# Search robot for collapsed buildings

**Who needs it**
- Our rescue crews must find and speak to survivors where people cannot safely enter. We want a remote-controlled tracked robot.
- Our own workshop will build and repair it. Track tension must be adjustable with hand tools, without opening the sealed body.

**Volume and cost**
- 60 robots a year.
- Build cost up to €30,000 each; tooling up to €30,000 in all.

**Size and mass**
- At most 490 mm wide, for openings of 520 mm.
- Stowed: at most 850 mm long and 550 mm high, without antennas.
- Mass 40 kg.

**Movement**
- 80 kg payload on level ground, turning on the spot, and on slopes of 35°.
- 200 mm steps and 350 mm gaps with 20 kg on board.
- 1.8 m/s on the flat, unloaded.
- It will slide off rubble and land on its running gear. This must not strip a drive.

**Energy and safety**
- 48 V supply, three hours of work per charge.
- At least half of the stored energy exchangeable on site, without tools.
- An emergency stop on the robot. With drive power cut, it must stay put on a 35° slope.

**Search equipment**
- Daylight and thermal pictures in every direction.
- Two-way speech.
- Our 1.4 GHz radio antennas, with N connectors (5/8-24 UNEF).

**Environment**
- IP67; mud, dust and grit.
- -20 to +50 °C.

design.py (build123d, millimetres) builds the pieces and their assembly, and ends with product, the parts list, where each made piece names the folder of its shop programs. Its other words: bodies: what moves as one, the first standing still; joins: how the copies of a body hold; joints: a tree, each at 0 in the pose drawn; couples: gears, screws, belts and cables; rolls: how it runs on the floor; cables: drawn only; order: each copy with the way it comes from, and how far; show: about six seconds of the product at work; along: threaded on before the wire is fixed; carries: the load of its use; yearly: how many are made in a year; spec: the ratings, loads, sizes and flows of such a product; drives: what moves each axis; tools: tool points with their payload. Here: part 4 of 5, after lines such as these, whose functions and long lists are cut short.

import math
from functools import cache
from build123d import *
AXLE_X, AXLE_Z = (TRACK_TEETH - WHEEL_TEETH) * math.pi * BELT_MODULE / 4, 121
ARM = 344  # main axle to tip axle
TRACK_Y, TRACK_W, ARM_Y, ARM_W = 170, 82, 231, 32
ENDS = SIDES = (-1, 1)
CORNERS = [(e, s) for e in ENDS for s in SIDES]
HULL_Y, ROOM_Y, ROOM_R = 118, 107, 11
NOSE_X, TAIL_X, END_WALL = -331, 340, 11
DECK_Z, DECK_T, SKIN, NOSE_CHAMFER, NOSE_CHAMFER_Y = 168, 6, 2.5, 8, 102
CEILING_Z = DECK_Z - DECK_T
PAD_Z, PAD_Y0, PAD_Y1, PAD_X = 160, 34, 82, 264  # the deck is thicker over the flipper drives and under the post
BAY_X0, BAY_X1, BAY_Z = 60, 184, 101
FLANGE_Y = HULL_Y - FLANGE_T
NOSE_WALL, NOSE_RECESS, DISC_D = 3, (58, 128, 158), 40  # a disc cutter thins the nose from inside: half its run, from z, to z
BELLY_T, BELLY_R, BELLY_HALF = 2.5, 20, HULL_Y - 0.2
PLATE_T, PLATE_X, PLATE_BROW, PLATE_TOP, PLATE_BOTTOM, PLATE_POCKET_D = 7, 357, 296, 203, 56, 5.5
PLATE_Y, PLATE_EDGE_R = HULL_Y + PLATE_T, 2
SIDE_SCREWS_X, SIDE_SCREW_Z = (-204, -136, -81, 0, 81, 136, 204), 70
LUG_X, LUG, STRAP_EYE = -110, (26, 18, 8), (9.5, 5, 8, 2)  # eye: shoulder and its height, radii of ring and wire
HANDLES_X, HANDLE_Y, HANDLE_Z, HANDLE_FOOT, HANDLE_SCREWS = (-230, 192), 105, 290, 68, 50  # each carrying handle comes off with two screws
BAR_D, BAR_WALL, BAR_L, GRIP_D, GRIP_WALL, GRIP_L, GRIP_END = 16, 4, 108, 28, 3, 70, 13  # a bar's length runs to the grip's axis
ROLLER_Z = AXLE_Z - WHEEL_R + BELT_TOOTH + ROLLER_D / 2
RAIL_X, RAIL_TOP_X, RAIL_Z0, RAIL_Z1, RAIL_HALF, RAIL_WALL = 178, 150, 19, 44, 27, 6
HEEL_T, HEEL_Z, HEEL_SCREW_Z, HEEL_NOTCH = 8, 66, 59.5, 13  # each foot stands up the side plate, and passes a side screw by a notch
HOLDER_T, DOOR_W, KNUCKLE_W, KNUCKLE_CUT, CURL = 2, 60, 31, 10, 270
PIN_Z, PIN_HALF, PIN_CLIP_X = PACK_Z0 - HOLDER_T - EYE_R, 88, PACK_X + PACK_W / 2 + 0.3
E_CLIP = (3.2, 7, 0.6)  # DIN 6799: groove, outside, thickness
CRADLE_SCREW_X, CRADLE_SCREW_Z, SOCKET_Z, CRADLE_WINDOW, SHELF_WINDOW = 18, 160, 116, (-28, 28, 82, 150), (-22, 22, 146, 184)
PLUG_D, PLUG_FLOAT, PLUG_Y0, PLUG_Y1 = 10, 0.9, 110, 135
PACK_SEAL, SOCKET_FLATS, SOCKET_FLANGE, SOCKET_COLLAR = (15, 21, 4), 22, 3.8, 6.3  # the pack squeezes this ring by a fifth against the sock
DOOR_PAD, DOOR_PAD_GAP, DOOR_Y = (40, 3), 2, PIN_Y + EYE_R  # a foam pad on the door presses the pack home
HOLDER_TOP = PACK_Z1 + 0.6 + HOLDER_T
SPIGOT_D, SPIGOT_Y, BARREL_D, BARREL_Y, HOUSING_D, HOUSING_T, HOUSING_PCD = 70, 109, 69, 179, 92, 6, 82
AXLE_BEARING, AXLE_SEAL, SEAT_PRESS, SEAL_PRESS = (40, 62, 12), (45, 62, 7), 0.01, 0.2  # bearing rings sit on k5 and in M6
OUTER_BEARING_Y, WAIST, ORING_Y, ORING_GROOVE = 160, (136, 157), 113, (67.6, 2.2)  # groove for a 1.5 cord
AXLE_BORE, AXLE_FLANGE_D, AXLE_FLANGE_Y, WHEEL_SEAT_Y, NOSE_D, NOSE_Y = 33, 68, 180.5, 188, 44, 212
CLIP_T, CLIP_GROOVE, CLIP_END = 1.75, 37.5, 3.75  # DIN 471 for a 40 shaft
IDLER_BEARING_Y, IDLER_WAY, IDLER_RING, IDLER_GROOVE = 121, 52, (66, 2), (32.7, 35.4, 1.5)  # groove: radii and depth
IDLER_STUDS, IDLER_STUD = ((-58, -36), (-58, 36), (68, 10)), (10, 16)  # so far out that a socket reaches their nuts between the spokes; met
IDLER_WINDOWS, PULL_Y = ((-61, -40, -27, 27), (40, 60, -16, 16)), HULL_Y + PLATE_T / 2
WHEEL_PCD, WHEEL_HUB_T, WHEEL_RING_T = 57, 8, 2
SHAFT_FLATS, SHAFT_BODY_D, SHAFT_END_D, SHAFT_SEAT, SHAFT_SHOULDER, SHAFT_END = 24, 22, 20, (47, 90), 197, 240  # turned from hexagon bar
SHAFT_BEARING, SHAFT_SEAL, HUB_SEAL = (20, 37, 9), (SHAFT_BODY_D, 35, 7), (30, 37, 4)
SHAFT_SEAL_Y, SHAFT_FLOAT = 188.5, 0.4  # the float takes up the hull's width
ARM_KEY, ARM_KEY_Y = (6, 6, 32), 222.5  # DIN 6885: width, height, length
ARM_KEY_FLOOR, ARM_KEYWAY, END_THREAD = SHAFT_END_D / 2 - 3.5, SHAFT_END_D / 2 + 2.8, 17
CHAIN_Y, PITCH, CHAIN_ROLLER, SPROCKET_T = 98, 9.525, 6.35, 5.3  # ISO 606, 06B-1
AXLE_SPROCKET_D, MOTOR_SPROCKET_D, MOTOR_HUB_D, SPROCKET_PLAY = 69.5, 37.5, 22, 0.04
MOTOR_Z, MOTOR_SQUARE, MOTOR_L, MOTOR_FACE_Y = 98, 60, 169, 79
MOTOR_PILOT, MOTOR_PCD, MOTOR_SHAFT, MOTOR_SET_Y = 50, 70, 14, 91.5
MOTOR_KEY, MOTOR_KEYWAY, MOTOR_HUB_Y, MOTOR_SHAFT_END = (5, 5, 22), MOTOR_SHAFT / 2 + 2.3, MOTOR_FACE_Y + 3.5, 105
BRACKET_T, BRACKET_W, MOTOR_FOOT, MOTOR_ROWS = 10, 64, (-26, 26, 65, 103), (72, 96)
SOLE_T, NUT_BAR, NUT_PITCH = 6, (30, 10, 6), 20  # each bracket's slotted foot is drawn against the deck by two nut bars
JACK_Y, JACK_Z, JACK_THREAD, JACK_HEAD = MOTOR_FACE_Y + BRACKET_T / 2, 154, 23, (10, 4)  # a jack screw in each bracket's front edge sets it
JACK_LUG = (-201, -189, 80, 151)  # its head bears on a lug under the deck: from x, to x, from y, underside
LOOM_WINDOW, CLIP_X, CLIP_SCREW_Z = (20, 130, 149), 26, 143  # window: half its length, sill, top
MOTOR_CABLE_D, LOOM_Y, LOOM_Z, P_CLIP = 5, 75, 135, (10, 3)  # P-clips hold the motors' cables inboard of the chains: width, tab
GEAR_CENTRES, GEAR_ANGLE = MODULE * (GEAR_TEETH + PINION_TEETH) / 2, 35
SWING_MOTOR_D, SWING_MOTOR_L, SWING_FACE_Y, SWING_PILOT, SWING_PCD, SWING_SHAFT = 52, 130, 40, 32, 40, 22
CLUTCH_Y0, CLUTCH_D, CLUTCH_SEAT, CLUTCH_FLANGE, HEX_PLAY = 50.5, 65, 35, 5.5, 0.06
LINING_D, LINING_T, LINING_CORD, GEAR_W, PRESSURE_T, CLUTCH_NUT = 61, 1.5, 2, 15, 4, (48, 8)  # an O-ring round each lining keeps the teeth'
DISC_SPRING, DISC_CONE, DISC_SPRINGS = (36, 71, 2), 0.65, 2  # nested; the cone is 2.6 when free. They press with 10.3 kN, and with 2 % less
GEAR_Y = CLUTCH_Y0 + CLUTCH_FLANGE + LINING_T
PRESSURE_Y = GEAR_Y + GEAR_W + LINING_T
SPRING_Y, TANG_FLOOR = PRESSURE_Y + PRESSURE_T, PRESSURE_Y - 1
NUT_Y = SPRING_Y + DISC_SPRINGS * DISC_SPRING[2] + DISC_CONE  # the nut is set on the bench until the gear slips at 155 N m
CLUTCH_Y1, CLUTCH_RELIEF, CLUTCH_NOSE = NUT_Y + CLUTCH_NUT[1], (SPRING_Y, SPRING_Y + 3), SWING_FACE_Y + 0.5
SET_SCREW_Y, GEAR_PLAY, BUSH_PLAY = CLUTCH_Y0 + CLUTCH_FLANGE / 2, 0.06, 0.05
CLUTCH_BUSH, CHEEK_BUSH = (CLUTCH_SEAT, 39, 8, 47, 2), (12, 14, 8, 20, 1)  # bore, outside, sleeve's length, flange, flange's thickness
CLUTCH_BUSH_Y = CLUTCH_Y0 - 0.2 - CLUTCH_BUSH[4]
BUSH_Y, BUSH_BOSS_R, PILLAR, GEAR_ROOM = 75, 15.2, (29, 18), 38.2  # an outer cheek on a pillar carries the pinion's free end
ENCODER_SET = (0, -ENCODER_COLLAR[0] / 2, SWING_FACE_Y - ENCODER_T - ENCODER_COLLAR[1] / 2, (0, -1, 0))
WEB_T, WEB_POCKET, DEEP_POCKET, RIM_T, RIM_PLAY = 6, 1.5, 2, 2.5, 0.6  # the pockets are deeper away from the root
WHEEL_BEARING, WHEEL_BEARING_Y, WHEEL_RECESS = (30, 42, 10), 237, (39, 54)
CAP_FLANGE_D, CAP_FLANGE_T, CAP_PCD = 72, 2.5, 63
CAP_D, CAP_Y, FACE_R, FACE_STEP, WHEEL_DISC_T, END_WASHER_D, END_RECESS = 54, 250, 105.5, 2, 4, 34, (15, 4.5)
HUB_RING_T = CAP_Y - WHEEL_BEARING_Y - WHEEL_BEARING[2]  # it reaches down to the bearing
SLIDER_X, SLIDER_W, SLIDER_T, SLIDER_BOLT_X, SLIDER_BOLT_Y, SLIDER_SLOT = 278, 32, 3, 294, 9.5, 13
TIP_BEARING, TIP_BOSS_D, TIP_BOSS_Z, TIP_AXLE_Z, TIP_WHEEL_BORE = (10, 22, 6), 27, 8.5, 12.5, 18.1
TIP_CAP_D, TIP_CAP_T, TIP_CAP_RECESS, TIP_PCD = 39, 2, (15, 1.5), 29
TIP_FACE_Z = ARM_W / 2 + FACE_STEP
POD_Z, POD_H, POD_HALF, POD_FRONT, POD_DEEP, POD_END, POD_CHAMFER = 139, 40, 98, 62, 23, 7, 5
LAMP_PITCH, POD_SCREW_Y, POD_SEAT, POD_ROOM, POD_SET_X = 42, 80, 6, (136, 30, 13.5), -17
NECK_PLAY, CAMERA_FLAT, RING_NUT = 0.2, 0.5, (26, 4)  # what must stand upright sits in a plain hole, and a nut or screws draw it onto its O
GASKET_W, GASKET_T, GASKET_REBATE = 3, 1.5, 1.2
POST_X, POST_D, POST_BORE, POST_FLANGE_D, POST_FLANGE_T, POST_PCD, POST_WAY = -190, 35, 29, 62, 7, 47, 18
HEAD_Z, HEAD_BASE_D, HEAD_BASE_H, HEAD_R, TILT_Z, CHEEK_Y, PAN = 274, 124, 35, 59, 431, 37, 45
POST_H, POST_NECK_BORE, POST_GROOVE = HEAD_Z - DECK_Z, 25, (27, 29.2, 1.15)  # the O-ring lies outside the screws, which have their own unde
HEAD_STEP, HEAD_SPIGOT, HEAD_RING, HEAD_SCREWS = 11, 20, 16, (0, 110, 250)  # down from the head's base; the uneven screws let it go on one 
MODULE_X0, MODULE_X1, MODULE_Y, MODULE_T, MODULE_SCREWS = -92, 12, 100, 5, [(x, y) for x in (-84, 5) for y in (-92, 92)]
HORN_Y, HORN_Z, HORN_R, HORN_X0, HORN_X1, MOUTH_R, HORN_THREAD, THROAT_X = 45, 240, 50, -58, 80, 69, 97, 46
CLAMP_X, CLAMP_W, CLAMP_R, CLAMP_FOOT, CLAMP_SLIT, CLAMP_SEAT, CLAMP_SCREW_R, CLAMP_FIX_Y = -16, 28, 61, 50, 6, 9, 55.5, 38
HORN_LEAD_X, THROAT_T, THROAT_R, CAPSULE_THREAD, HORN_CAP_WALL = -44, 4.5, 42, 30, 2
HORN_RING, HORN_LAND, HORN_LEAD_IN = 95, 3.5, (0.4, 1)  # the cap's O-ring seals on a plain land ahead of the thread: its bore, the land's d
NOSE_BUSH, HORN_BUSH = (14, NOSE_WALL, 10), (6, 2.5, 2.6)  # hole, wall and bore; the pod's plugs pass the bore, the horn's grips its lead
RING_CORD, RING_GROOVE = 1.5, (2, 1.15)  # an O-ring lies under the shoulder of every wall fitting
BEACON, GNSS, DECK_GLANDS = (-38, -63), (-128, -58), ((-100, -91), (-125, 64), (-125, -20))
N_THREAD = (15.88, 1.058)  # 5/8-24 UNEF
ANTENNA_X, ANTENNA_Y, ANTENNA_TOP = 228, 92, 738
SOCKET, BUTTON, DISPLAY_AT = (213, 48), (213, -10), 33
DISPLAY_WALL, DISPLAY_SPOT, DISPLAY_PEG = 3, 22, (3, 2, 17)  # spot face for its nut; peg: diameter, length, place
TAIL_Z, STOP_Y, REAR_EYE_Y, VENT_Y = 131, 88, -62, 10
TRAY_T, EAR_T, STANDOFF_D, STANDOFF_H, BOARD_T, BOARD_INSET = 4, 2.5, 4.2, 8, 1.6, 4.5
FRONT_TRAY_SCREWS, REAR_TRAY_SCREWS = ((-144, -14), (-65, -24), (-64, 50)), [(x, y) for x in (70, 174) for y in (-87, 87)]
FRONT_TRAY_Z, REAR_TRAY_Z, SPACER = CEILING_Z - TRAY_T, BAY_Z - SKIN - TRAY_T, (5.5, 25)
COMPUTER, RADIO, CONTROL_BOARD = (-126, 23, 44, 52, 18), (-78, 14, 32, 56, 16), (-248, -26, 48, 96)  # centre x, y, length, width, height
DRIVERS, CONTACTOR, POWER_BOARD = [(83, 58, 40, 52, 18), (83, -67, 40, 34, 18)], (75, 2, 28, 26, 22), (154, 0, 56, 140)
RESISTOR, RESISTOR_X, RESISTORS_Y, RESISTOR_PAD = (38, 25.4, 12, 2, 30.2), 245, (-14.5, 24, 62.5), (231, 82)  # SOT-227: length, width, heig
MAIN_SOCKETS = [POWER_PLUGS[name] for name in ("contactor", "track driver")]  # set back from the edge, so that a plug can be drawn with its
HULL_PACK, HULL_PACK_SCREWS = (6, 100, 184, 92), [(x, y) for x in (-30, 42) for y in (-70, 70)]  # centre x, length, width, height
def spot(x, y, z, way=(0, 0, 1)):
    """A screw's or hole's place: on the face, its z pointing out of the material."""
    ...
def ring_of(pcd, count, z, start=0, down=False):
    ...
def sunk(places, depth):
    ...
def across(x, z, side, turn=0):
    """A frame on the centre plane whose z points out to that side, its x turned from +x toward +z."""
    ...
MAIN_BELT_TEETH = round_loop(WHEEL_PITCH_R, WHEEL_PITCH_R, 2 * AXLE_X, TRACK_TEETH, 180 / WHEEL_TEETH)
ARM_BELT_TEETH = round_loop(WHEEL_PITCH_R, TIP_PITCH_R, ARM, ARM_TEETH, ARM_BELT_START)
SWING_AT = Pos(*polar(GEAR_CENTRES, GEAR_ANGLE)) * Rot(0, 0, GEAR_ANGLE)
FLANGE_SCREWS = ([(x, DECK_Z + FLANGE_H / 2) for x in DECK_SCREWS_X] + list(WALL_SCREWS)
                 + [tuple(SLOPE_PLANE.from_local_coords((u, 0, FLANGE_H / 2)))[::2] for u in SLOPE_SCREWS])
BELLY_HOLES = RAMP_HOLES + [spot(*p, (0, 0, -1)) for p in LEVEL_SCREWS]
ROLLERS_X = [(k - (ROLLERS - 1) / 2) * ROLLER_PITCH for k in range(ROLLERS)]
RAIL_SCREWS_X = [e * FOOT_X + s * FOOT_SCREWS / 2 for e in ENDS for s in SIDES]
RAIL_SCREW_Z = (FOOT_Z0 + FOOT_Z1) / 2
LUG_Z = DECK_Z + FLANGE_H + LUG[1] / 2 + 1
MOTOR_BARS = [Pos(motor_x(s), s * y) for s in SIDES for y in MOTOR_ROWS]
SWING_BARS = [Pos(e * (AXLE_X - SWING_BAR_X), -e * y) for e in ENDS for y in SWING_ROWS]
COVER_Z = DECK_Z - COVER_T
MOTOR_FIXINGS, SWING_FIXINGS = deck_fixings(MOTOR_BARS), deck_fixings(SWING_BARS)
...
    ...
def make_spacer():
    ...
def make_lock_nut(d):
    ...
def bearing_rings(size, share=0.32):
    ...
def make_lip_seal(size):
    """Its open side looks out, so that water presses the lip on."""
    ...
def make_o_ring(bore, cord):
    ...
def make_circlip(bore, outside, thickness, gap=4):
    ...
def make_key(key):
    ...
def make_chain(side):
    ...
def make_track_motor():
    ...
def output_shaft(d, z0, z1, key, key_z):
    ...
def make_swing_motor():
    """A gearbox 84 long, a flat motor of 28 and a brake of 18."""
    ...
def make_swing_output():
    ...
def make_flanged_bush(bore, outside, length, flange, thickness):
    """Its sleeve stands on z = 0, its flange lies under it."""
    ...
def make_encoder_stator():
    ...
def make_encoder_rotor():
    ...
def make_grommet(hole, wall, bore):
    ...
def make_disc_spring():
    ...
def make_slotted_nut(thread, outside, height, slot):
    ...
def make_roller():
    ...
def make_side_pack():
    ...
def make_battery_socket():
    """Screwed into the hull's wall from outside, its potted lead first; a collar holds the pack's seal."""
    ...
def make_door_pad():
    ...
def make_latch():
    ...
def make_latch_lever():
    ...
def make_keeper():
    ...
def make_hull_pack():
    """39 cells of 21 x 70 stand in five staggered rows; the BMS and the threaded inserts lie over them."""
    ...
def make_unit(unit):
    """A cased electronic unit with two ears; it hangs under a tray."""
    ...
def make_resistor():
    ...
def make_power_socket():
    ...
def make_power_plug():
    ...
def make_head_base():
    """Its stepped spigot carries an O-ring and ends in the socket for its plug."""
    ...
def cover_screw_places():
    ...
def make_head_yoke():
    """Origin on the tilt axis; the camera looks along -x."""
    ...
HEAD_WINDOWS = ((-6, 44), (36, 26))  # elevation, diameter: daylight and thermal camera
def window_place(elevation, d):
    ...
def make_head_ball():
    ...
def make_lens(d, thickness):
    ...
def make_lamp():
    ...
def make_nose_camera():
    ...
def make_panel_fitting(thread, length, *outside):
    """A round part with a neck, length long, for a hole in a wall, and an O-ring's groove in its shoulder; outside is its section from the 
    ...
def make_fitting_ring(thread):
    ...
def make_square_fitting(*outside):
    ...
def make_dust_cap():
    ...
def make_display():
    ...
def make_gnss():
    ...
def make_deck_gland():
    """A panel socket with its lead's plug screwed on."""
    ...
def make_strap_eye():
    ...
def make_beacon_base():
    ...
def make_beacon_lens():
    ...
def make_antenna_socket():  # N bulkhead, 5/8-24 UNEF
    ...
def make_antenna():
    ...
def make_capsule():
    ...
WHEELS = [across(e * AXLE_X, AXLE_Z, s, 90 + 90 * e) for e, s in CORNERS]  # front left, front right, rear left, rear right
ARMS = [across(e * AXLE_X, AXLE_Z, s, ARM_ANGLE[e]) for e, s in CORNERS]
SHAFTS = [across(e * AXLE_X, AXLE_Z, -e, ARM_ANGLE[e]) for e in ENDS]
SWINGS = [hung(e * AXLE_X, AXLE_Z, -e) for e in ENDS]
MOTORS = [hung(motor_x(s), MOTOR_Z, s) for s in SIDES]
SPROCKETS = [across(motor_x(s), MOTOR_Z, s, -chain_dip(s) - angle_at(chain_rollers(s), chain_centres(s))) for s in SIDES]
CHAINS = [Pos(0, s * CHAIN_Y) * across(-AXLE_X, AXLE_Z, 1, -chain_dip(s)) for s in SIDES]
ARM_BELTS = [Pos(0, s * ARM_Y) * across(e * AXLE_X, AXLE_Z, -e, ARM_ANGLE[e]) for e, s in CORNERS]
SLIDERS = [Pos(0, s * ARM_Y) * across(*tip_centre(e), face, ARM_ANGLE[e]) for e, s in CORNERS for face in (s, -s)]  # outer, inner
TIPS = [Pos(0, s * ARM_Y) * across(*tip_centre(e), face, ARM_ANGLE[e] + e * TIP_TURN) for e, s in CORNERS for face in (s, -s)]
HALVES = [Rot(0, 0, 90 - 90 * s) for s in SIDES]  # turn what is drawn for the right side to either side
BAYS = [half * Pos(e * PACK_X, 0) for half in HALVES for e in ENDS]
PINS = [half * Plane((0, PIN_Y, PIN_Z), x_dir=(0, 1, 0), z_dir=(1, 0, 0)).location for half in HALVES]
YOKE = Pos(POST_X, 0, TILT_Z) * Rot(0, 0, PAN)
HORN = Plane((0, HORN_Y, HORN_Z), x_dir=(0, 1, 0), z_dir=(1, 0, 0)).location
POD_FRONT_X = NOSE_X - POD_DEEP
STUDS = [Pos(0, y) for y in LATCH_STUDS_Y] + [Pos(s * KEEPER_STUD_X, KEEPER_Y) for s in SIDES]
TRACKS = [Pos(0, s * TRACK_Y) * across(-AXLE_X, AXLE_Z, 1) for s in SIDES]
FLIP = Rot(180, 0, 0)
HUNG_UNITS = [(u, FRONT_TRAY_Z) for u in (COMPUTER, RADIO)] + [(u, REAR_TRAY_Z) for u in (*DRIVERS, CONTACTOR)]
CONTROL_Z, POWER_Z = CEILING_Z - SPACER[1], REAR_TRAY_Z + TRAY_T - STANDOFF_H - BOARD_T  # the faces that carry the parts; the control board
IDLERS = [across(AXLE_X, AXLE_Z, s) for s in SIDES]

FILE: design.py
HANDLE_FEET = [across(x, LUG_Z, -s) * Pos(0, 0, -HULL_Y) for x in HANDLES_X for s in SIDES]


def out(frames, z):
    return [frame * Pos(0, 0, z) for frame in frames]


def each(frames, places):
    return [frame * place for frame in frames for place in places]


def copies(places, piece):
    return [place * piece for place in places]


if __name__ == "__main__":
    axle_rings, shaft_rings, wheel_rings = (bearing_rings(size, 0.5) for size in (AXLE_BEARING, SHAFT_BEARING, WHEEL_BEARING))
    tip_rings = bearing_rings(TIP_BEARING)
    axle_bearings = [wheel * Pos(0, 0, y) for wheel, (e, s) in zip(WHEELS, CORNERS) for y in (SPIGOT_Y if e < 0 else IDLER_BEARING_Y, OUTER_BEARING_Y)]
    idler_studs = [spot(AXLE_X + x, s * HULL_Y, AXLE_Z + z, (0, s, 0)) for s in SIDES for x, z in IDLER_STUDS]
    jacks = [spot(JACK_LUG[1] + JACK_HEAD[1], s * JACK_Y, JACK_Z, (-1, 0, 0)) for s in SIDES]
    linings = each(SHAFTS, [Pos(0, 0, GEAR_Y - LINING_T), Pos(0, 0, GEAR_Y + GEAR_W)])
    bolts = each(SLIDERS[::2], [Pos(SLIDER_BOLT_X - ARM, s * SLIDER_BOLT_Y) for s in SIDES])
    clamped = WEB_T / 2 - WEB_POCKET + SLIDER_T
    lamps = [spot(POD_FRONT_X, s * LAMP_PITCH, POD_Z, (-1, 0, 0)) for s in SIDES]
    antennas = [Pos(ANTENNA_X, s * ANTENNA_Y, DECK_Z) for s in SIDES]
    tail = lambda y: spot(TAIL_X, y, TAIL_Z, (1, 0, 0))
    lug = across(LUG_X, LUG_Z, 1) * Pos(0, 0, -HULL_Y)
    bars = [Pos(x, s * y, HANDLE_Z) * Rot(0, lean, 0) for x in HANDLES_X for s in SIDES for y, lean in ((HANDLE_Y, 0), (HANDLE_Y + GRIP_L - 2 * GRIP_END, -90))]
    sockets = each(BAYS, [spot(0, HULL_Y, SOCKET_Z, (0, 1, 0))])
    eye = Pos(POD_FRONT_X, 0, POD_Z) * Rot(0, -90, 0)
    power_sockets = [Pos(*POWER_BOARD[:2], POWER_Z) * Pos(*at) for at in MAIN_SOCKETS]
    glands = [Pos(x, y, DECK_Z) for x, y in DECK_GLANDS]
    under = lambda places: out(places, RING_GROOVE[1] - RING_CORD / 2)
    control_holes, power_holes = [Pos(x, y) for x, y in board_holes(CONTROL_BOARD)], [Pos(x, y, POWER_Z) * FLIP for x, y in board_holes(POWER_BOARD)]
    tray_screws = [Pos(x, y, FRONT_TRAY_Z) * FLIP for x, y in FRONT_TRAY_SCREWS]
    assembly = Compound(children=[
        Location() * make_hull(),  # Hull-1
        Location() * make_belly_gasket(),  # Belly gasket-1
        Location() * make_belly_plate(),  # Belly plate-1
        *copies(out(BELLY_HOLES, BELLY_T), make_button_screw(4, 10)),  # Belly screw
        Location() * make_left_plate(),  # Left plate-1
        Location() * make_right_plate(),  # Right plate-1
        *copies([spot(x, s * FLANGE_Y, z, (0, -s, 0)) for s in SIDES for x, z in FLANGE_SCREWS], make_button_screw(4, 10)),  # Flange screw
        *copies([spot(x, s * PLATE_Y, SIDE_SCREW_Z, (0, s, 0)) for s in SIDES for x in SIDE_SCREWS_X], make_cap_screw(4, 14)),  # Side screw
        lug * make_handle_lug(),  # Handle lug-1
        lug * Pos(0, 0, LUG[2] - 3) * make_strap_eye(),  # Strap eye-1
        *copies(HANDLE_FEET, make_handle_foot()),  # Handle foot
        *copies(bars, make_handle_bar()),  # Handle bar
        *copies(each(bars[1::2], [Pos(0, 0, -BAR_L) * FLIP]), make_bar_plug()),  # Handle plug
        *copies(out([across(x, HANDLE_Z, s) for x in HANDLES_X for s in SIDES], HANDLE_Y - GRIP_END), make_handle_grip()),  # Handle grip
        *copies(out(each(HANDLE_FEET, [Pos(e * HANDLE_SCREWS / 2, 0) for e in ENDS]), LUG[2] - 3), make_cap_screw(5, 12)),  # Lug screw
        *copies(HALVES, make_rail()),  # Rail
        *copies(each(HALVES, [spot(x, HULL_Y, RAIL_SCREW_Z, (0, -1, 0)) for x in RAIL_SCREWS_X]), make_flat_screw(6, 20)),  # Rail screw
        *copies(each(HALVES, [spot(x, PLATE_Y + HEEL_T, HEEL_SCREW_Z, (0, 1, 0)) for x in RAIL_SCREWS_X]), make_cap_screw(5, 14)),  # Heel screw
        *copies(each(HALVES, [spot(x, TRACK_Y + s * RAIL_HALF, ROLLER_Z, (0, s, 0)) for s in SIDES for x in ROLLERS_X]), make_roller()),  # Roller
        *copies(each(HALVES, [Pos(0, TRACK_Y)]), make_track_guide()),  # Track guide
        *copies(each(HALVES, CHANNEL_HOLES), make_flat_screw(4, 12)),  # Guide screw
        *copies(BAYS, make_cradle()),  # Battery cradle
        *copies(each(BAYS, [spot(s * CRADLE_SCREW_X, PLATE_Y + HOLDER_T, CRADLE_SCREW_Z, (0, 1, 0)) for s in SIDES]), make_button_screw(4, 8)),  # Cradle screw
        *copies(BAYS, make_door()),  # Battery door
        *copies(each(BAYS, [Pos(0, DOOR_Y, SOCKET_Z) * Rot(90, 0, 0)]), make_door_pad()),  # Door pad
        *copies(PINS, make_hinge_pin()),  # Hinge pin
        *copies(each(PINS, [Pos(0, 0, PIN_CLIP_X), FLIP * Pos(0, 0, PIN_CLIP_X)]), make_circlip(*E_CLIP, gap=2.7)),  # Hinge clip
        *copies(BAYS, make_latch()),  # Latch
        *copies(BAYS, make_latch_lever()),  # Latch lever
        *copies(BAYS, make_keeper()),  # Keeper
        *copies(out(each(BAYS, STUDS), HOLDER_TOP - HOLDER_T), turned((0, 0), (1.5, 0), (1.5, 8, 0.36), (0, 8))),  # Latch stud
        *copies(out(each(BAYS, STUDS), HOLDER_TOP + 2), make_lock_nut(3)),  # Latch nut
        *copies(BAYS, make_side_pack()),  # Battery pack
        *copies(sockets, make_battery_socket()),  # Battery socket
        *copies(under(sockets), make_fitting_ring(12)),  # Socket O-ring
        *copies(out(sockets, SOCKET_FLANGE), washer(*PACK_SEAL)),  # Pack seal
        Location() * make_hull_pack(),  # Hull battery-1
        *copies([Pos(x, y, DECK_Z) for x, y in HULL_PACK_SCREWS], make_flat_screw(5, 16)),  # Battery screw

        *copies(WHEELS[:2], make_axle_housing()),  # Axle housing
        *copies(out(WHEELS[:2], ORING_Y), make_o_ring(67, 1.5)),  # Housing O-ring
        *copies(each(WHEELS[:2], HOUSING_HOLES), make_button_screw(5, 12)),  # Housing screw
        *copies(IDLERS, make_idler_housing()),  # Idler housing
        *copies(out(IDLERS, HULL_Y + IDLER_GROOVE[2] - IDLER_RING[1] / 2), make_o_ring(*IDLER_RING)),  # Idler O-ring
        *copies(idler_studs, make_idler_stud()),  # Idler stud
        *copies(out(idler_studs, PLATE_T), washer(5.3, 10, 1)),  # Idler washer
        *copies(out(idler_studs, PLATE_T + 1), make_lock_nut(5)),  # Idler nut
        *copies([spot(PLATE_X, s * PULL_Y, AXLE_Z, (1, 0, 0)) for s in SIDES], make_cap_screw(4, 30)),  # Tension screw
        *copies(axle_bearings, axle_rings[0]),  # Axle bearing inner
        *copies(axle_bearings, axle_rings[1]),  # Axle bearing outer
        *copies(out(WHEELS, BARREL_Y - AXLE_SEAL[2]), make_lip_seal(AXLE_SEAL)),  # Axle seal
        *copies(WHEELS[:2], make_drive_axle()),  # Drive axle
        *copies(WHEELS[2:], make_idler_axle()),  # Idler axle
        *copies(WHEELS[:2], make_axle_sprocket()),  # Axle sprocket
        *copies(out(WHEELS[:2], CHAIN_Y - SPROCKET_T / 2 - CLIP_T) + out(WHEELS[2:], IDLER_BEARING_Y - CLIP_T), make_circlip(CLIP_GROOVE, 46, CLIP_T)),  # Axle circlip
        *copies(WHEELS, make_main_wheel()),  # Main wheel
        *copies(out(WHEELS, WHEEL_SEAT_Y + WHEEL_HUB_T), make_wheel_ring()),  # Wheel ring
        *copies(out(each(WHEELS, WHEEL_HOLES), WHEEL_HUB_T + WHEEL_RING_T), make_cap_screw(5, 16)),  # Wheel screw
        *copies(TRACKS, make_main_track()),  # Main track
        *copies(TRACKS, make_cords(MAIN_BELT_TEETH, TRACK_W)),  # Main cords

        *copies(MOTORS, make_motor_bracket()),  # Motor bracket
        *copies(MOTOR_FIXINGS, make_flat_screw(5, 20)),  # Motor bracket screw
        jacks[0] * make_jack_screw(20),  # Left jack screw-1
        jacks[1] * make_jack_screw(90),  # Right jack screw-1
        MOTORS[1] * make_chain_guard(),  # Chain guard-1
        *copies(each(MOTORS[1:], GUARD_HOLES), make_button_screw(3, 6)),  # Guard screw
        *copies(each(MOTORS, [Pos(e * CLIP_X, 0) for e in ENDS])[:3], make_cable_clip()),  # Cable clip

        *copies(out(each(MOTORS, CLIP_HOLES)[:3], P_CLIP[1]), make_cap_screw(3, 8)),  # Clip screw
        *copies(sunk(out(MOTOR_BARS, CEILING_Z) + out(SWING_BARS, PAD_Z), SOLE_T + NUT_BAR[2]), make_nut_bar()),  # Nut bar
        *copies(MOTORS, make_track_motor()),  # Track motor
        *copies(out(each(MOTORS, MOTOR_HOLES), BRACKET_T), make_flat_screw(5, 20)),  # Track motor screw
        *copies(SPROCKETS, output_shaft(MOTOR_SHAFT, MOTOR_FACE_Y - 21.9, MOTOR_SHAFT_END, MOTOR_KEY, (MOTOR_HUB_Y + MOTOR_SHAFT_END) / 2 - 0.5)),  # Track motor shaft
        *copies(SPROCKETS, make_motor_sprocket()),  # Motor sprocket
        *copies(each(SPROCKETS, [spot(0, -MOTOR_HUB_D / 2, MOTOR_SET_Y, (0, -1, 0))]), make_set_screw(4, 4)),  # Sprocket set screw
        CHAINS[0] * make_chain(-1),  # Left chain-1
        CHAINS[1] * make_chain(1),  # Right chain-1

        *copies(SWINGS, make_swing_bracket()),  # Swing bracket
        *copies(out(each(SWINGS, [SWING_AT]), BUSH_Y), make_flanged_bush(*CHEEK_BUSH)),  # Cheek bush
        *copies(each(SWINGS, [Pos(0, 0, CLUTCH_BUSH_Y) * FLIP]), make_flanged_bush(*CLUTCH_BUSH)),  # Clutch bush
        *copies(SWING_FIXINGS, make_flat_screw(5, 20)),  # Swing bracket screw
        *copies(each(SWINGS, [SWING_AT * Rot(0, 0, -GEAR_ANGLE)]), make_swing_motor()),  # Swing motor
        *copies(out(each(SWINGS, SWING_HOLES), BRACKET_T), make_cap_screw(5, 16)),  # Swing motor screw
        *copies(each(SWINGS, [SWING_AT]), make_swing_output()),  # Swing motor shaft
        *copies(each(SWINGS, [SWING_AT]), make_swing_pinion()),  # Swing pinion
        *copies(SWINGS, make_encoder_stator()),  # Encoder stator
        *copies(SHAFTS, make_encoder_rotor()),  # Encoder rotor
        *copies(sunk(each(SHAFTS, [spot(*ENCODER_SET)]), 0.5), make_set_screw(3, 3)),  # Encoder set screw
        *copies(out(each(SWINGS, ENCODER_HOLES), EAR_T), make_cap_screw(3, 8)),  # Encoder screw
        *copies(SHAFTS, make_cross_shaft()),  # Cross shaft
        *copies(SHAFTS, make_clutch_hub()),  # Clutch hub
        *copies(each(SHAFTS, [spot(0, -SHAFT_FLATS / 2 - 10, SET_SCREW_Y, (0, -1, 0))]), make_set_screw(3, 10)),  # Clutch set screw
        *copies(linings, washer(CLUTCH_SEAT + 0.4, LINING_D, LINING_T)),  # Clutch lining
        *copies(out(linings, LINING_T / 2), make_o_ring(LINING_D, LINING_CORD)),  # Clutch O-ring
        *copies(each(SWINGS, [Pos(0, 0, GEAR_Y) * Rot(0, 0, GEAR_ANGLE)]), make_swing_gear()),  # Swing gear
        *copies(out(SHAFTS, PRESSURE_Y), make_pressure_plate()),  # Pressure plate
        *copies(each(SHAFTS, [Pos(0, 0, SPRING_Y + k * DISC_SPRING[2]) for k in range(DISC_SPRINGS)]), make_disc_spring()),  # Disc spring
        *copies(out(SHAFTS, NUT_Y), make_slotted_nut(CLUTCH_SEAT, *CLUTCH_NUT, 6)),  # Clutch nut
        *copies(out(WHEELS, SHAFT_SHOULDER), shaft_rings[0]),  # Shaft bearing inner
        *copies(out(WHEELS, SHAFT_SHOULDER), shaft_rings[1]),  # Shaft bearing outer
        *copies(out(WHEELS, SHAFT_SEAL_Y), make_lip_seal(SHAFT_SEAL)),  # Shaft seal
        *copies(out(WHEELS, NOSE_Y - 1 - HUB_SEAL[2]), make_lip_seal(HUB_SEAL)),  # Hub seal

        *copies(each(ARMS, [Pos(ARM_KEY_FLOOR, 0, ARM_KEY_Y)]), make_key(ARM_KEY)),  # Arm key
        *copies(ARMS, make_arm_hub()),  # Arm hub
        *copies(out(ARMS, ARM_Y), make_flipper_plate()),  # Flipper plate
        *copies(each(out(ARMS, ARM_Y), STRIPS), make_slide_strip()),  # Slide strip
        *copies(each(each(out(ARMS, ARM_Y), STRIPS), STRIP_HOLES), make_flat_screw(3, 8)),  # Strip screw
        *copies(out(each(ARMS, HUB_HOLES), ARM_Y + WEB_T / 2), make_flat_screw(5, 12)),  # Arm screw
        *copies(WHEELS, make_flipper_wheel()),  # Flipper wheel
        *copies(WHEELS, make_wheel_hub()),  # Wheel hub
        *copies(out(each(WHEELS, CAP_HOLES), CAP_FLANGE_T), make_flat_screw(3, 10)),  # Wheel hub screw
        *copies(out(WHEELS, WHEEL_BEARING_Y), wheel_rings[0]),  # Wheel bearing inner
        *copies(out(WHEELS, WHEEL_BEARING_Y), wheel_rings[1]),  # Wheel bearing outer
        *copies(out(WHEELS, CAP_Y - HUB_RING_T), make_hub_ring()),  # Hub ring
        *copies(each(out(WHEELS, CAP_Y - HUB_RING_T), HUB_RING_HOLES), make_flat_screw(2.5, 8)),  # Hub ring screw
        *copies(ARMS, make_end_washer()),  # End washer
        *copies(out(ARMS, CAP_Y - END_RECESS[1]), make_button_screw(8, 20)),  # End screw
        *copies(SLIDERS, make_tip_slider()),  # Tip slider
        *copies(out(bolts, clamped), make_button_screw(5, 16)),  # Slider bolt
        *copies(each(bolts, [Pos(0, 0, -clamped) * FLIP]), make_lock_nut(5)),  # Slider nut
        *copies(out(TIPS, WEB_T / 2 - WEB_POCKET), tip_rings[0]),  # Tip bearing inner
        *copies(out(TIPS, WEB_T / 2 - WEB_POCKET), tip_rings[1]),  # Tip bearing outer
        *copies(TIPS[::2], make_tip_axle()),  # Tip axle
        *copies(TIPS, make_tip_wheel()),  # Tip wheel
        *copies(TIPS, make_tip_cap()),  # Tip cap
        *copies(each(TIPS, TIP_HOLES), make_flat_screw(3, 8)),  # Tip cap screw
        *copies(out(TIPS, TIP_FACE_Z - TIP_CAP_RECESS[1]), make_button_screw(5, 12)),  # Tip axle screw
        *copies(ARM_BELTS, make_flipper_track()),  # Flipper track
        *copies(ARM_BELTS, make_cords(ARM_BELT_TEETH, ARM_W)),  # Flipper cords

        Plane((NOSE_X - GASKET_REBATE, 0, POD_Z), x_dir=(0, 1, 0), z_dir=(1, 0, 0)).location * make_pod_gasket(),  # Pod gasket-1
        *copies([spot(NOSE_X + NOSE_WALL, k * LAMP_PITCH, POD_Z, (1, 0, 0)) for k in (-1, 0, 1)], make_grommet(*NOSE_BUSH)),  # Nose grommet
        Pos(NOSE_X, 0, POD_Z) * make_nose_pod(),  # Nose pod-1
        *copies([spot(NOSE_X - POD_SEAT, s * POD_SCREW_Y, POD_Z, (-1, 0, 0)) for s in SIDES], make_cap_screw(4, 12)),  # Pod screw
        *copies(lamps, make_lamp()),  # Lamp
        *copies(out(lamps, 2.5), make_lens(19, 1)),  # Lamp lens
        eye * make_nose_camera(),  # Nose camera-1
        eye * Pos(0, 0, POD_ROOM[2] - POD_DEEP) * FLIP * make_slotted_nut(20, *RING_NUT, 3),  # Nose camera nut-1
        *copies(under(lamps + [eye]), make_fitting_ring(20)),  # Pod O-ring
        Pos(NOSE_X + POD_SET_X, 0, POD_Z + POD_H / 2 - CAMERA_FLAT) * make_set_screw(4, 10),  # Camera set screw-1
        Location() * make_cover_seal(),  # Cover seal-1
        Pos(0, 0, COVER_Z) * make_deck_cover(),  # Deck cover-1
        *copies(COVER_HOLES, make_flat_screw(3, 8)),  # Cover screw
        Pos(POST_X, 0, DECK_Z) * make_camera_post(),  # Camera post-1
        Pos(POST_X, 0, DECK_Z + POST_GROOVE[2] - RING_CORD / 2) * make_o_ring(2 * POST_GROOVE[0], RING_CORD),  # Post O-ring-1
        *copies(out(POST_HOLES, POST_FLANGE_T), make_button_screw(4, 16)),  # Post screw
        Pos(POST_X, 0, HEAD_Z - HEAD_RING) * make_o_ring(22, 1.5),  # Head O-ring-1
        *copies(each([Pos(POST_X, 0, HEAD_Z)], HEAD_HOLES), make_flat_screw(4, 8)),  # Head screw
        Pos(POST_X, 0, HEAD_Z) * make_head_base(),  # Head base-1
        YOKE * make_head_yoke(),  # Head yoke-1
        *copies(each([YOKE], cover_screw_places()), make_button_screw(2.5, 5)),  # Yoke screw
        YOKE * make_head_ball(),  # Head ball-1
        YOKE * window_place(*HEAD_WINDOWS[0]) * make_lens(HEAD_WINDOWS[0][1], 3),  # Camera window-1
        YOKE * window_place(*HEAD_WINDOWS[1]) * make_lens(HEAD_WINDOWS[1][1], 3),  # Thermal window-1
        Pos(0, 0, DECK_Z) * make_module_plate(),  # Module plate-1
        *copies([Pos(x, y, MODULE_Z) for x, y in MODULE_SCREWS], make_cap_screw(4, 10)),  # Module screw
        *copies([spot(x, y, DECK_Z, (0, 0, -1)) for x, y in MODULE_FIXINGS], make_flat_screw(4, 12)),  # Foot screw
        HORN * Pos(0, 0, CLAMP_X) * make_horn_clamp(),  # Horn clamp-1
        HORN * spot(-CLAMP_SEAT, CLAMP_SCREW_R, CLAMP_X, (-1, 0, 0)) * make_cap_screw(4, 20),  # Clamp screw-1
        HORN * make_horn(),  # Horn-1
        HORN * spot(0, -HORN_R, HORN_LEAD_X, (0, -1, 0)) * make_grommet(*HORN_BUSH),  # Horn grommet-1
        HORN * make_horn_cap(),  # Horn cap-1
        HORN * Pos(0, 0, HORN_X0 + HORN_LEAD_IN[1] + RING_GROOVE[0] / 2) * make_o_ring(HORN_RING, RING_CORD),  # Horn O-ring-1
        HORN * Pos(0, 0, THROAT_X) * make_capsule(),  # Talk capsule-1
        *copies(under([HORN * Pos(0, 0, THROAT_X)]), make_fitting_ring(CAPSULE_THREAD)),  # Capsule O-ring
        Pos(*BEACON, MODULE_Z) * make_beacon_base(),  # Beacon base-1
        Pos(*BEACON, MODULE_Z) * make_beacon_lens(),  # Beacon lens-1
        Pos(*GNSS, DECK_Z) * make_gnss(),  # Satellite antenna-1
        *copies(glands, make_deck_gland()),  # Deck gland
        *copies(under(glands), make_fitting_ring(8)),  # Gland O-ring
        *copies(antennas, make_antenna_socket()),  # Antenna socket
        *copies(under(antennas), make_fitting_ring(16)),  # Antenna O-ring
        *copies(antennas, make_antenna()),  # Antenna
        Pos(*SOCKET, DECK_Z) * make_square_fitting((11, 12), (0, 12)),  # Tether socket-1
        Pos(*SOCKET, DECK_Z) * make_dust_cap(),  # Dust cap-1
        Pos(*BUTTON, DECK_Z) * make_square_fitting((11, 12, 1), (8, 12), (8, 13.5, 0.5), (0, 13.5)),  # Power button-1
        *copies(under([Pos(*at, DECK_Z) for at in (SOCKET, BUTTON)]), make_fitting_ring(20)),  # Panel O-ring
        *copies(FITTING_FIXINGS, make_button_screw(2.5, 6)),  # Fitting screw
        DISPLAY * make_display(),  # Battery display-1
        DISPLAY * Pos(0, 0, -DISPLAY_WALL) * FLIP * make_thin_nut(8),  # Display nut-1
        *copies(under([DISPLAY]), make_fitting_ring(8)),  # Display O-ring
        tail(STOP_Y) * make_panel_fitting(16, 28, (11, 0), (11, 6), (7, 6), (7, 9), (12, 9), (12, 15, 2), (0, 17)),  # Stop button-1
        tail(REAR_EYE_Y) * make_panel_fitting(12, 20, (9, 0), (9, 4, 1), (5, 4), (5, 3), (0, 3)),  # Rear camera-1
        tail(REAR_EYE_Y) * Pos(0, 0, -END_WALL) * FLIP * make_thin_nut(12),  # Rear camera nut-1
        tail(VENT_Y) * make_panel_fitting(12, 10, (8.5, 0), (8.5, 6, 1.5), (0, 6)),  # Vent-1
        *copies(under([tail(STOP_Y)]), make_fitting_ring(16)),  # Stop O-ring
        *copies(under([tail(REAR_EYE_Y), tail(VENT_Y)]), make_fitting_ring(12)),  # Tail O-ring

        Pos(0, 0, FRONT_TRAY_Z) * make_front_tray(),  # Front tray-1
        *copies(tray_screws, washer(4.3, 9, 0.8)),  # Front tray washer
        *copies(out(tray_screws, 0.8), make_cap_screw(4, 10)),  # Front tray screw
        Pos(0, 0, REAR_TRAY_Z) * make_rear_tray(),  # Rear tray-1
        *copies([Pos(x, y, BAY_Z) for x, y in REAR_TRAY_SCREWS], make_button_screw(4, 8)),  # Rear tray screw
        Pos(*COMPUTER[:2], FRONT_TRAY_Z) * make_unit(COMPUTER),  # Computer-1
        Pos(*RADIO[:2], FRONT_TRAY_Z) * make_unit(RADIO),  # Radio-1
        *copies(resistor_places(), make_resistor()),  # Braking resistor
        *copies(out(each(resistor_places(), RESISTOR_HOLES), RESISTOR[3]), make_button_screw(4, 8)),  # Resistor screw
        Pos(*DRIVERS[0][:2], REAR_TRAY_Z) * make_unit(DRIVERS[0]),  # Track driver-1
        Pos(*DRIVERS[1][:2], REAR_TRAY_Z) * make_unit(DRIVERS[1]),  # Swing driver-1
        Pos(*CONTACTOR[:2], REAR_TRAY_Z) * make_unit(CONTACTOR),  # Contactor-1
        *copies([Pos(x, y, z - EAR_T) * FLIP for unit, z in HUNG_UNITS for x, y in unit_ears(unit)], make_cap_screw(3, 6)),  # Unit screw
        *copies(sunk(power_holes, BOARD_T + STANDOFF_H), washer(3, STANDOFF_D, STANDOFF_H)),  # Standoff
        *copies(out(control_holes, CONTROL_Z), make_spacer()),  # Board spacer
        *copies(out(control_holes, COVER_Z), make_flat_screw(3, 10)),  # Spacer screw
        Pos(*CONTROL_BOARD[:2], CONTROL_Z - BOARD_T) * make_control_board(),  # Control board-1
        Pos(*POWER_BOARD[:2], POWER_Z + BOARD_T) * FLIP * make_power_board(),  # Power board-1
        *copies(power_sockets, make_power_socket()),  # Power socket
        *copies(power_sockets, make_power_plug()),  # Power plug
        *copies(each(out(control_holes, CONTROL_Z - BOARD_T), [FLIP]) + power_holes, make_cap_screw(3, 6)),  # Board screw
    ])


# ================================================================ product
def of(piece, unit=0, per=1):
    """The copies of a piece in one of several like units that have per of them each."""
    return [f"{piece}-{unit * per + k + 1}" for k in range(per)]


def every(piece, count):
    return of(piece, 0, count)


def made(name, material, finish, **more):
    return {name: {"folder": name.lower().replace(" ", "_"), "material": material, "finish": finish, **more}}


def bought(what, *names, **more):
    return {name: {"bought": what, **more} for name in names}


def thread(d, pitch, place, length, male=False):
    return {"male": male, "d": d, "pitch": pitch, "from": list(place.position), "to": list((place * Pos(0, 0, -length)).position)}


def neck(d, pitch, length):
    return [thread(d, pitch, Location(), length, True)]


def put(names, way=None, travel=None, **more):
    return {"put": [names] if isinstance(names, str) else names, **({"from": list(way), "travel": travel} if way else {}), **more}


def facing(place):
    return tuple(Plane(place).z_dir)


TAN, BLACK, STEEL = "#b39561 paint", "#26272b plastic", "stainless steel"
ALU, HARD_ALU, SHEET_ALU, NYLON = "aluminium 6061-T6", "aluminium 7075-T6", "aluminium 5052-H32", "PA12"  # this nylon hardly swells in water
GEAR_STEEL, TOUGH_STEEL = "case-hardening steel 16MnCr5", "alloy steel 42CrMo4"
ABOVE, BELOW, AHEAD, BEHIND = (0, 0, 1), (0, 0, -1), (-1, 0, 0), (1, 0, 0)
END_NAME, SIDE_NAME = {-1: "front", 1: "rear"}, {-1: "left", 1: "right"}
CORNER_NAMES = [f"{END_NAME[e]} {SIDE_NAME[s]}" for e, s in CORNERS]
AXLES, HOUSINGS = every("Drive axle", 2) + every("Idler axle", 2), every("Axle housing", 2) + every("Idler housing", 2)
WHEEL_JOINTS = ["left track", "right track", "rear left wheel", "rear right wheel"]
LOCKED, SEALED, RINGED = " with locking patch", " with sealing and locking patch", " with O-ring under the head and locking patch"
HEAD = "pan-tilt camera head 12 V 10 W, daylight and thermal, tilting from 80 degrees down to 105 up, with its geared motors, encoders and slip ring"
TRACK_MOTOR = "brushless servo gearmotor 48 V 400 W 3000 rpm and 6000 at most, planetary gearbox 18:1 for 2 kN radial, brake and encoder, 60 flange, shaft 14x26"
SWING_MOTOR = "flat brushless servo gearmotor 48 V 80 W 4500 rpm, planetary gearbox 256:1 for 30 Nm, 45 peak and 75 in a shock, hollow hexagon output 14, brake and Hall sensors, 52 round"
ENCODER = "absolute hollow-shaft encoder 5 V 14 bit, analogue output, bore 22"

PIECES = {
    **made("Hull", ALU, TAN), **made("Belly plate", HARD_ALU, TAN), **made("Deck cover", SHEET_ALU, TAN),
    **made("Handle foot", ALU, TAN), **made("Handle bar", ALU, TAN), **made("Handle grip", ALU, TAN),
    **made("Track guide", "HDPE", BLACK), **made("Slide strip", "HDPE", BLACK), **made("Idler housing", ALU, "black anodised aluminium"), **made("Nut bar", HARD_ALU, "aluminium"),
    **made("Left plate", ALU, TAN), **made("Right plate", ALU, TAN), **made("Handle lug", ALU, TAN), **made("Rail", ALU, TAN),
    **made("Battery cradle", SHEET_ALU, TAN), **made("Battery door", SHEET_ALU, TAN), **made("Hinge pin", "stainless steel 303", STEEL),
    **made("Axle housing", ALU, "black anodised aluminium"), **made("Drive axle", HARD_ALU, "dark grey anodised aluminium"), **made("Idler axle", HARD_ALU, "dark grey anodised aluminium"),
    **made("Main wheel", NYLON, BLACK), **made("Wheel ring", SHEET_ALU, "black anodised aluminium"),
    **made("Main track", "rubber NR", "black rubber"), **made("Flipper track", "rubber NR", "black rubber"),
    **made("Motor bracket", ALU, "aluminium"), **made("Swing bracket", ALU, "aluminium"), **made("Cross shaft", HARD_ALU, "dark grey anodised aluminium"),
    **made("Axle sprocket", TOUGH_STEEL, "blackened steel"), **made("Motor sprocket", TOUGH_STEEL, "blackened steel"),
    **made("Clutch hub", HARD_ALU, "dark grey anodised aluminium", threads=[thread(CLUTCH_SEAT, 1.5, Pos(0, 0, CLUTCH_Y1), CLUTCH_Y1 - CLUTCH_RELIEF[1], True)]),
    **made("Pressure plate", TOUGH_STEEL, "blackened steel"), **made("Chain guard", SHEET_ALU, "aluminium"), **made("Hub ring", SHEET_ALU, "#cfc3a6 anodised aluminium"),
    **made("Swing gear", GEAR_STEEL, "blackened steel"), **made("Swing pinion", GEAR_STEEL, "blackened steel"),
    **made("Arm hub", HARD_ALU, "dark grey anodised aluminium"), **made("Flipper plate", HARD_ALU, TAN), **made("Flipper wheel", NYLON, BLACK),
    **made("Wheel hub", ALU, "#cfc3a6 anodised aluminium"), **made("End washer", ALU, "#cfc3a6 anodised aluminium"), **made("Tip slider", HARD_ALU, TAN),
    **made("Tip axle", "stainless steel 303", STEEL), **made("Tip wheel", NYLON, BLACK), **made("Tip cap", ALU, TAN),
    **made("Nose pod", ALU, TAN), **made("Pod gasket", "rubber EPDM", "black rubber"),
    **made("Camera post", ALU, TAN), **made("Module plate", ALU, TAN), **made("Horn clamp", ALU, "polished aluminium"),
    **made("Horn", ALU, "chrome", threads=[thread(HORN_THREAD, 1, Pos(0, 0, HORN_X0 + HORN_LAND) * FLIP, 8 - HORN_LAND)]),
    **made("Horn cap", ALU, "dark grey anodised aluminium", threads=[thread(HORN_THREAD, 1, Pos(0, 0, HORN_X0 + 7.4), 4, True)]),
    **made("Front tray", SHEET_ALU, "aluminium"), **made("Rear tray", SHEET_ALU, "aluminium"),
    **made("Control board", "FR4", "green plastic"), **made("Power board", "FR4", "green plastic"),

    **bought("ISO4762 M3x6" + LOCKED, "Unit screw", "Board screw"), **bought("ISO4762 M3x8" + LOCKED, "Encoder screw", "Clip screw"), **bought("ISO4762 M4x10" + SEALED, "Module screw", "Front tray screw", finish=STEEL),
    **bought("ISO4762 M4x12" + LOCKED, "Pod screw", finish=STEEL), **bought("ISO4762 M4x14" + LOCKED, "Side screw", finish=STEEL), **bought("ISO4762 M4x20" + LOCKED, "Clamp screw", finish=STEEL),
    **bought("ISO4762 M5x12" + LOCKED, "Lug screw", finish=STEEL), **bought("ISO4762 M5x16" + LOCKED, "Wheel screw", "Swing motor screw", finish=STEEL),
    **bought("ISO7089 M5", "Idler washer", finish=STEEL), **bought("ISO4762 M4x30" + LOCKED, "Tension screw", finish=STEEL), **bought("ISO4762 M5x14" + LOCKED, "Heel screw", finish=STEEL),
    **bought("stud DIN 835 M5x16 A4-80" + SEALED, "Idler stud", material="stainless steel 316", finish=STEEL, threads=[thread(5, 0.8, Pos(0, 0, IDLER_STUD[1]), sum(IDLER_STUD), True)]),
    **bought("ISO4017 M6x20" + LOCKED, "Left jack screw"), **bought("ISO4017 M6x90" + LOCKED, "Right jack screw"),
    **bought("ISO7380 M2.5x6" + LOCKED, "Fitting screw", finish=STEEL), **bought("ISO7380 M3x6" + LOCKED, "Guard screw"), **bought("ISO10642 M2.5x8" + LOCKED, "Hub ring screw", finish=STEEL),
    **bought("ISO4035 M8x1", "Display nut", finish=STEEL), **bought("ISO4035 M12x1", "Rear camera nut", finish=STEEL),
    **bought("slotted ring nut M20x1, 26 across", "Nose camera nut", material="brass C360", finish="nickel", threads=[thread(20, 1, Pos(0, 0, RING_NUT[1]), RING_NUT[1])]),
    **bought("ISO7380 M2.5x5" + LOCKED, "Yoke screw", finish=STEEL), **bought("ISO7380 M4x8" + LOCKED, "Cradle screw", "Resistor screw", finish=STEEL), **bought("ISO7380 M4x8" + RINGED, "Rear tray screw", finish=STEEL),
    **bought("ISO7380 M4x10" + LOCKED, "Belly screw", "Flange screw", finish=STEEL), **bought("ISO7380 M4x16" + RINGED, "Post screw", finish=STEEL), **bought("ISO7380 M5x16", "Slider bolt", finish=STEEL),
    **bought("ISO7380 M5x12" + LOCKED, "Housing screw", "Tip axle screw", finish=STEEL), **bought("ISO7380 M8x20" + LOCKED, "End screw", finish=STEEL),
    **bought("ISO10642 M3x8", "Tip cap screw", finish=STEEL), **bought("ISO10642 M3x10", "Wheel hub screw", finish=STEEL),  # the nylon locks them

    **bought("ISO10642 M3x8" + LOCKED, "Strip screw", finish=STEEL), **bought("ISO10642 M3x8" + SEALED, "Cover screw", finish=STEEL),
    **bought("ISO10642 M3x10" + LOCKED, "Spacer screw"), **bought("ISO10642 M4x8" + LOCKED, "Head screw", finish=STEEL),
    **bought("ISO10642 M4x12" + LOCKED, "Foot screw", "Guide screw", finish=STEEL), **bought("ISO10642 M5x12" + LOCKED, "Arm screw", finish=STEEL), **bought("ISO10642 M6x20" + LOCKED, "Rail screw", finish=STEEL),
    **bought("ISO10642 M5x16" + RINGED, "Battery screw", finish=TAN), **bought("ISO10642 M5x20" + LOCKED, "Track motor screw"),
    **bought("ISO10642 M5x20" + RINGED, "Motor bracket screw", "Swing bracket screw", finish=TAN),
    **bought("ISO4026 M3x3" + LOCKED, "Encoder set screw"), **bought("ISO4026 M3x10" + LOCKED, "Clutch set screw"), **bought("ISO4026 M4x4" + LOCKED, "Sprocket set screw"),
    **bought("ISO4026 M4x10" + SEALED, "Camera set screw", finish=STEEL),
    **bought("ISO10511 M3", "Latch nut", finish=STEEL), **bought("ISO7040 M5", "Slider nut", "Idler nut", finish=STEEL), **bought("STUD M3x8", "Latch stud", finish=STEEL),
    **bought("DIN6799 3.2", "Hinge clip", finish=STEEL), **bought("ISO7089 M4", "Front tray washer"), **bought("STANDOFF M3x8", "Standoff"),
    **bought("ORING 67x1.5", "Housing O-ring"), **bought("ORING 54x1.5", "Post O-ring"), **bought("ORING 22x1.5", "Head O-ring"),
    **bought("ORING 95x1.5", "Horn O-ring"), **bought("ORING 30x1.5", "Capsule O-ring"),
    **bought("ORING 66x2", "Idler O-ring"), **bought("ORING 61x2", "Clutch O-ring"), **bought("ORING 8x1.5", "Gland O-ring", "Display O-ring"),
    **bought("ORING 12x1.5", "Socket O-ring", "Tail O-ring"), **bought("ORING 16x1.5", "Antenna O-ring", "Stop O-ring"), **bought("ORING 20x1.5", "Pod O-ring", "Panel O-ring"),
    **bought("shoulder eye bolt M5x12" + LOCKED, "Strap eye", material="stainless steel 304", finish=STEEL, threads=neck(5, 0.8, 12)),
    **bought("endless round seal cord 170x2", "Cover seal", material="rubber NBR", finish="black rubber"),
    **bought("hexagon spacer M3x25, tapped through", "Board spacer", material=ALU, threads=[thread(3, 0.5, Pos(0, 0, SPACER[1]), SPACER[1])]),
    **bought("endless round seal cord 575x2.5", "Belly gasket", material="rubber NBR", finish="black rubber"),
    **bought("closed-cell EPDM foam pad 40x40x3, self-adhesive", "Door pad", material="foam", finish="black rubber"),
    **bought("flat gasket 15x21x4, silicone 30 Shore A", "Pack seal", material="silicone", finish="black rubber"),
    **bought("nylon P-clip for a 5 cable", "Cable clip", material="PA6", finish=BLACK), **bought("domed finned plug for tube 16x4", "Handle plug", material="TPE", finish="#b39561 plastic"),
    **bought("connector pair XT60PW-F and XT60-M, 30 A", "Power socket", "Power plug", finish="#e9c21a plastic", grams=3.5),
    **bought("flanged plain bush ISO 3547 12x14x9, PTFE-lined", "Cheek bush", material="phosphor bronze", finish="bronze"),
    **bought("flanged plain bush ISO 3547 35x39x10, PTFE-lined", "Clutch bush", material="phosphor bronze", finish="bronze"),
    **bought("organic friction lining for torque limiters 61x35.4x1.5, friction 0.3 dry", "Clutch lining", material="phenolic laminate", finish="#5a4632 plastic"),
    **bought("endless aramid cord sleeve faced with nylon cloth, 76 wide", "Main cords", material="fabric", finish="black rubber", grams=110),
    **bought("endless aramid cord sleeve faced with nylon cloth, 26 wide", "Flipper cords", material="fabric", finish="black rubber", grams=26),
    **bought("sealed stainless ball bearing S6900-2RS 10x22x6", "Tip bearing inner", "Tip bearing outer", material="stainless steel 420", grams=4.5),
    **bought("ball bearing 6908-2RS 40x62x12", "Axle bearing inner", "Axle bearing outer", material="bearing steel 100Cr6", grams=55),
    **bought("ball bearing 6904-2RS 20x37x9", "Shaft bearing inner", "Shaft bearing outer", material="bearing steel 100Cr6", grams=18),
    **bought("double-row ball bearing 3806-2RS 30x42x10", "Wheel bearing inner", "Wheel bearing outer", material="bearing steel 100Cr6", grams=18),
    **bought("shaft lip seal DIN 3760 45x62x7", "Axle seal", material="rubber NBR", finish="black rubber", grams=16),
    **bought("shaft lip seal DIN 3760 22x35x7", "Shaft seal", material="rubber NBR", finish="black rubber", grams=7),
    **bought("shaft lip seal 30x37x4", "Hub seal", material="rubber NBR", finish="black rubber", grams=3),
    **bought("circlip DIN 471 40x1.75", "Axle circlip", material="spring steel", finish="blackened steel", flexible=True, grams=6),
    **bought("parallel key DIN 6885 A 6x6x32", "Arm key", material="steel C45"),
    **bought("roller chain ISO 606 06B-1, 40 links", "Left chain", material="steel C45", finish="blackened steel", grams=155),
    **bought("roller chain ISO 606 06B-1, 54 links", "Right chain", material="steel C45", finish="blackened steel", grams=210),
    **bought("disc spring DIN 2093 C 71x36x2, 4.6 high when free", "Disc spring", material="spring steel", finish="blackened steel"),
    **bought("slotted nut DIN 70852 M35x1.5" + LOCKED, "Clutch nut", material="steel C45", threads=[thread(CLUTCH_SEAT, 1.5, Pos(0, 0, CLUTCH_NUT[1]), CLUTCH_NUT[1])]),
    **bought("sealed track roller 22x8 on an M6 stud" + LOCKED, "Roller", finish=STEEL, material="stainless steel 420", grams=18, threads=neck(6, 1, RAIL_WALL)),
    **bought(TRACK_MOTOR, "Track motor", finish="dark grey paint", grams=1900, threads=[thread(5, 0.8, p, 11) for p in MOTOR_HOLES]),
    **bought(TRACK_MOTOR, "Track motor shaft", finish="steel", grams=60),
    **bought(SWING_MOTOR, "Swing motor", finish="dark grey paint", grams=1150, threads=[thread(5, 0.8, p, 10) for p in ring_of(SWING_PCD, 4, SWING_FACE_Y, GEAR_ANGLE + 45)]),
    **bought(SWING_MOTOR, "Swing motor shaft", finish="steel", grams=50),
    **bought(ENCODER, "Encoder stator", finish=BLACK, grams=12), **bought(ENCODER, "Encoder rotor", finish="aluminium", grams=12, threads=[thread(3, 0.5, spot(*ENCODER_SET), 3.5)]),
    **bought("cable grommet for a 14 hole", "Nose grommet", material="rubber EPDM", finish="black rubber"), **bought("cable grommet for a 6 hole", "Horn grommet", material="rubber EPDM", finish="black rubber"),
    **bought("adjustable over-centre draw latch with safety catch, 60 long", "Latch", "Latch lever", finish=STEEL, grams=7), **bought("keeper for a draw latch", "Keeper", finish=STEEL, grams=3),
    **bought("lithium-ion battery pack 48 V 5.8 Ah with BMS protection, thermistor and fuse", "Battery pack", finish="#e9e573 plastic", grams=1100),  # 13 cells in a sealed hard case; its socket lies off centre, so it fits one way only
    **bought("lithium-ion battery pack 48 V 17.4 Ah with BMS protection, thermistor and fuse", "Hull battery", finish="#2f5fa8 plastic", grams=3400,
             threads=[thread(5, 0.8, Pos(x, y, CEILING_Z), 12) for x, y in HULL_PACK_SCREWS]),
    **bought("sealed battery connector M12 with potted lead, 60 V 16 A", "Battery socket", finish=BLACK, grams=10, threads=neck(12, 1, HULL_Y - PLUG_Y0)),
    **bought(HEAD, "Head base", finish="#35373d paint", grams=380, threads=[thread(4, 0.7, p, 7) for p in HEAD_THREADS]),
    **bought(HEAD, "Head yoke", finish="#35373d paint", grams=520, threads=[thread(2.5, 0.45, p, 6) for p in cover_screw_places()]),
    **bought(HEAD, "Head ball", finish="#35373d paint", grams=450), **bought(HEAD, "Camera window", finish="#5d9a2c plastic", grams=10), **bought(HEAD, "Thermal window", finish="chrome", grams=6),
    **bought("sealed LED lamp 12 V 3 W, M20", "Lamp", finish=BLACK, grams=14, threads=neck(20, 1, 14)), **bought("sealed LED lamp 12 V 3 W, M20", "Lamp lens", finish="#d9dde0 plastic", grams=1),
    **bought("sealed driving camera 12 V 2 W with infrared lamps, M20", "Nose camera", finish=BLACK, grams=18, threads=neck(20, 1, 14)),
    **bought("sealed reversing camera 12 V 1 W, M12", "Rear camera", finish=BLACK, grams=10, threads=neck(12, 1, 20)),
    **bought("talk-back capsule, loudspeaker 8 ohm 5 W with microphone and gas sensor, M30", "Talk capsule", finish=STEEL, grams=110, threads=neck(CAPSULE_THREAD, 1.5, 14)),
    **bought("LED beacon 12 V 2 W", "Beacon base", finish="#efe3e0 plastic", grams=60, threads=[thread(4, 0.7, spot(0, y - BEACON[1], 0, BELOW), 10) for x, y in MODULE_FIXINGS[2:]]),
    **bought("LED beacon 12 V 2 W", "Beacon lens", finish="#ee2a16 plastic", grams=30),
    **bought("GNSS antenna 5 V with lead", "Satellite antenna", finish=BLACK, grams=50),
    **bought("sealed M8 panel socket with its keyed plug", "Deck gland", finish=BLACK, grams=6, threads=neck(8, 1, 11)),
    **bought("sealed N bulkhead socket 50 ohm", "Antenna socket", finish="nickel", grams=30, threads=neck(*N_THREAD, 10) + [thread(*N_THREAD, Pos(0, 0, 18), 10, True)]),
    **bought("glass-fibre antenna 1.4 GHz with spring foot and N plug", "Antenna", finish="#2d2e33 plastic", grams=150, threads=[thread(*N_THREAD, Pos(0, 0, 19), 11)]),
    **bought("sealed socket for fibre tether and charger, with cap", "Tether socket", finish="nickel", grams=30),
    **bought("sealed socket for fibre tether and charger, with cap", "Dust cap", finish="black rubber", grams=3),
    **bought("latching push button switch 60 V 2 A, sealed, square flange", "Power button", finish=STEEL, grams=25),
    **bought("battery gauge display 48 V, sealed", "Battery display", finish=BLACK, grams=12, threads=neck(8, 1, 10)),
    **bought("sealed emergency stop switch, latching, two breaking contacts 60 V 2 A, M16", "Stop button", finish="#d8261c plastic", grams=18, threads=neck(16, 1, 28)),
    **bought("membrane pressure vent M12", "Vent", finish=TAN, grams=4, threads=neck(12, 1, 10)),
    **bought("embedded computer 12 V 8 W with inertial sensor, video inputs and audio", "Computer", finish="black anodised aluminium", grams=70),
    **bought("mesh radio modem 12 V 6 W", "Radio", finish="aluminium", grams=50),
    **bought("two-channel brushless motor driver 48 V 2 x 25 A with brake outputs, braking chopper and CAN", "Track driver", finish="black anodised aluminium", grams=80),
    **bought("two-channel brushless motor driver 48 V 2 x 5 A with brake outputs and CAN", "Swing driver", finish="black anodised aluminium", grams=70),
    **bought("braking resistor 12 ohm, 200 W continuous on a heat sink, SOT-227", "Braking resistor", finish=BLACK, grams=30),
    **bought("DC contactor 60 V 60 A, coil 12 V", "Contactor", finish=BLACK, grams=60),
}

BODIES, JOINTS, COUPLES, DRIVES = {"hull": []}, [], [], []
JOINS = [["Horn clamp-1", "Horn-1", "clamp"], *[of("Main track", n) + of("Main cords", n) + ["overmould"] for n in (0, 1)]]
for n in range(len(CORNERS)):
    JOINS += [[bar, *of("Handle grip", n), "weld"] for bar in of("Handle bar", n, 2)] + [of("Handle bar", 2 * n) + of("Handle foot", n) + ["weld"], of("Handle plug", n) + of("Handle bar", 2 * n + 1) + ["press"]]
JOINS += [of("Power socket", n) + ["Power board-1", "solder"] for n in (0, 1)]


def hinge(name, on, at, axis, parts, **more):
    BODIES[name] = parts
    JOINTS.append({"name": name, "type": "hinge", "on": on, "moves": name, "at": list(at), "axis": list(axis), **more})
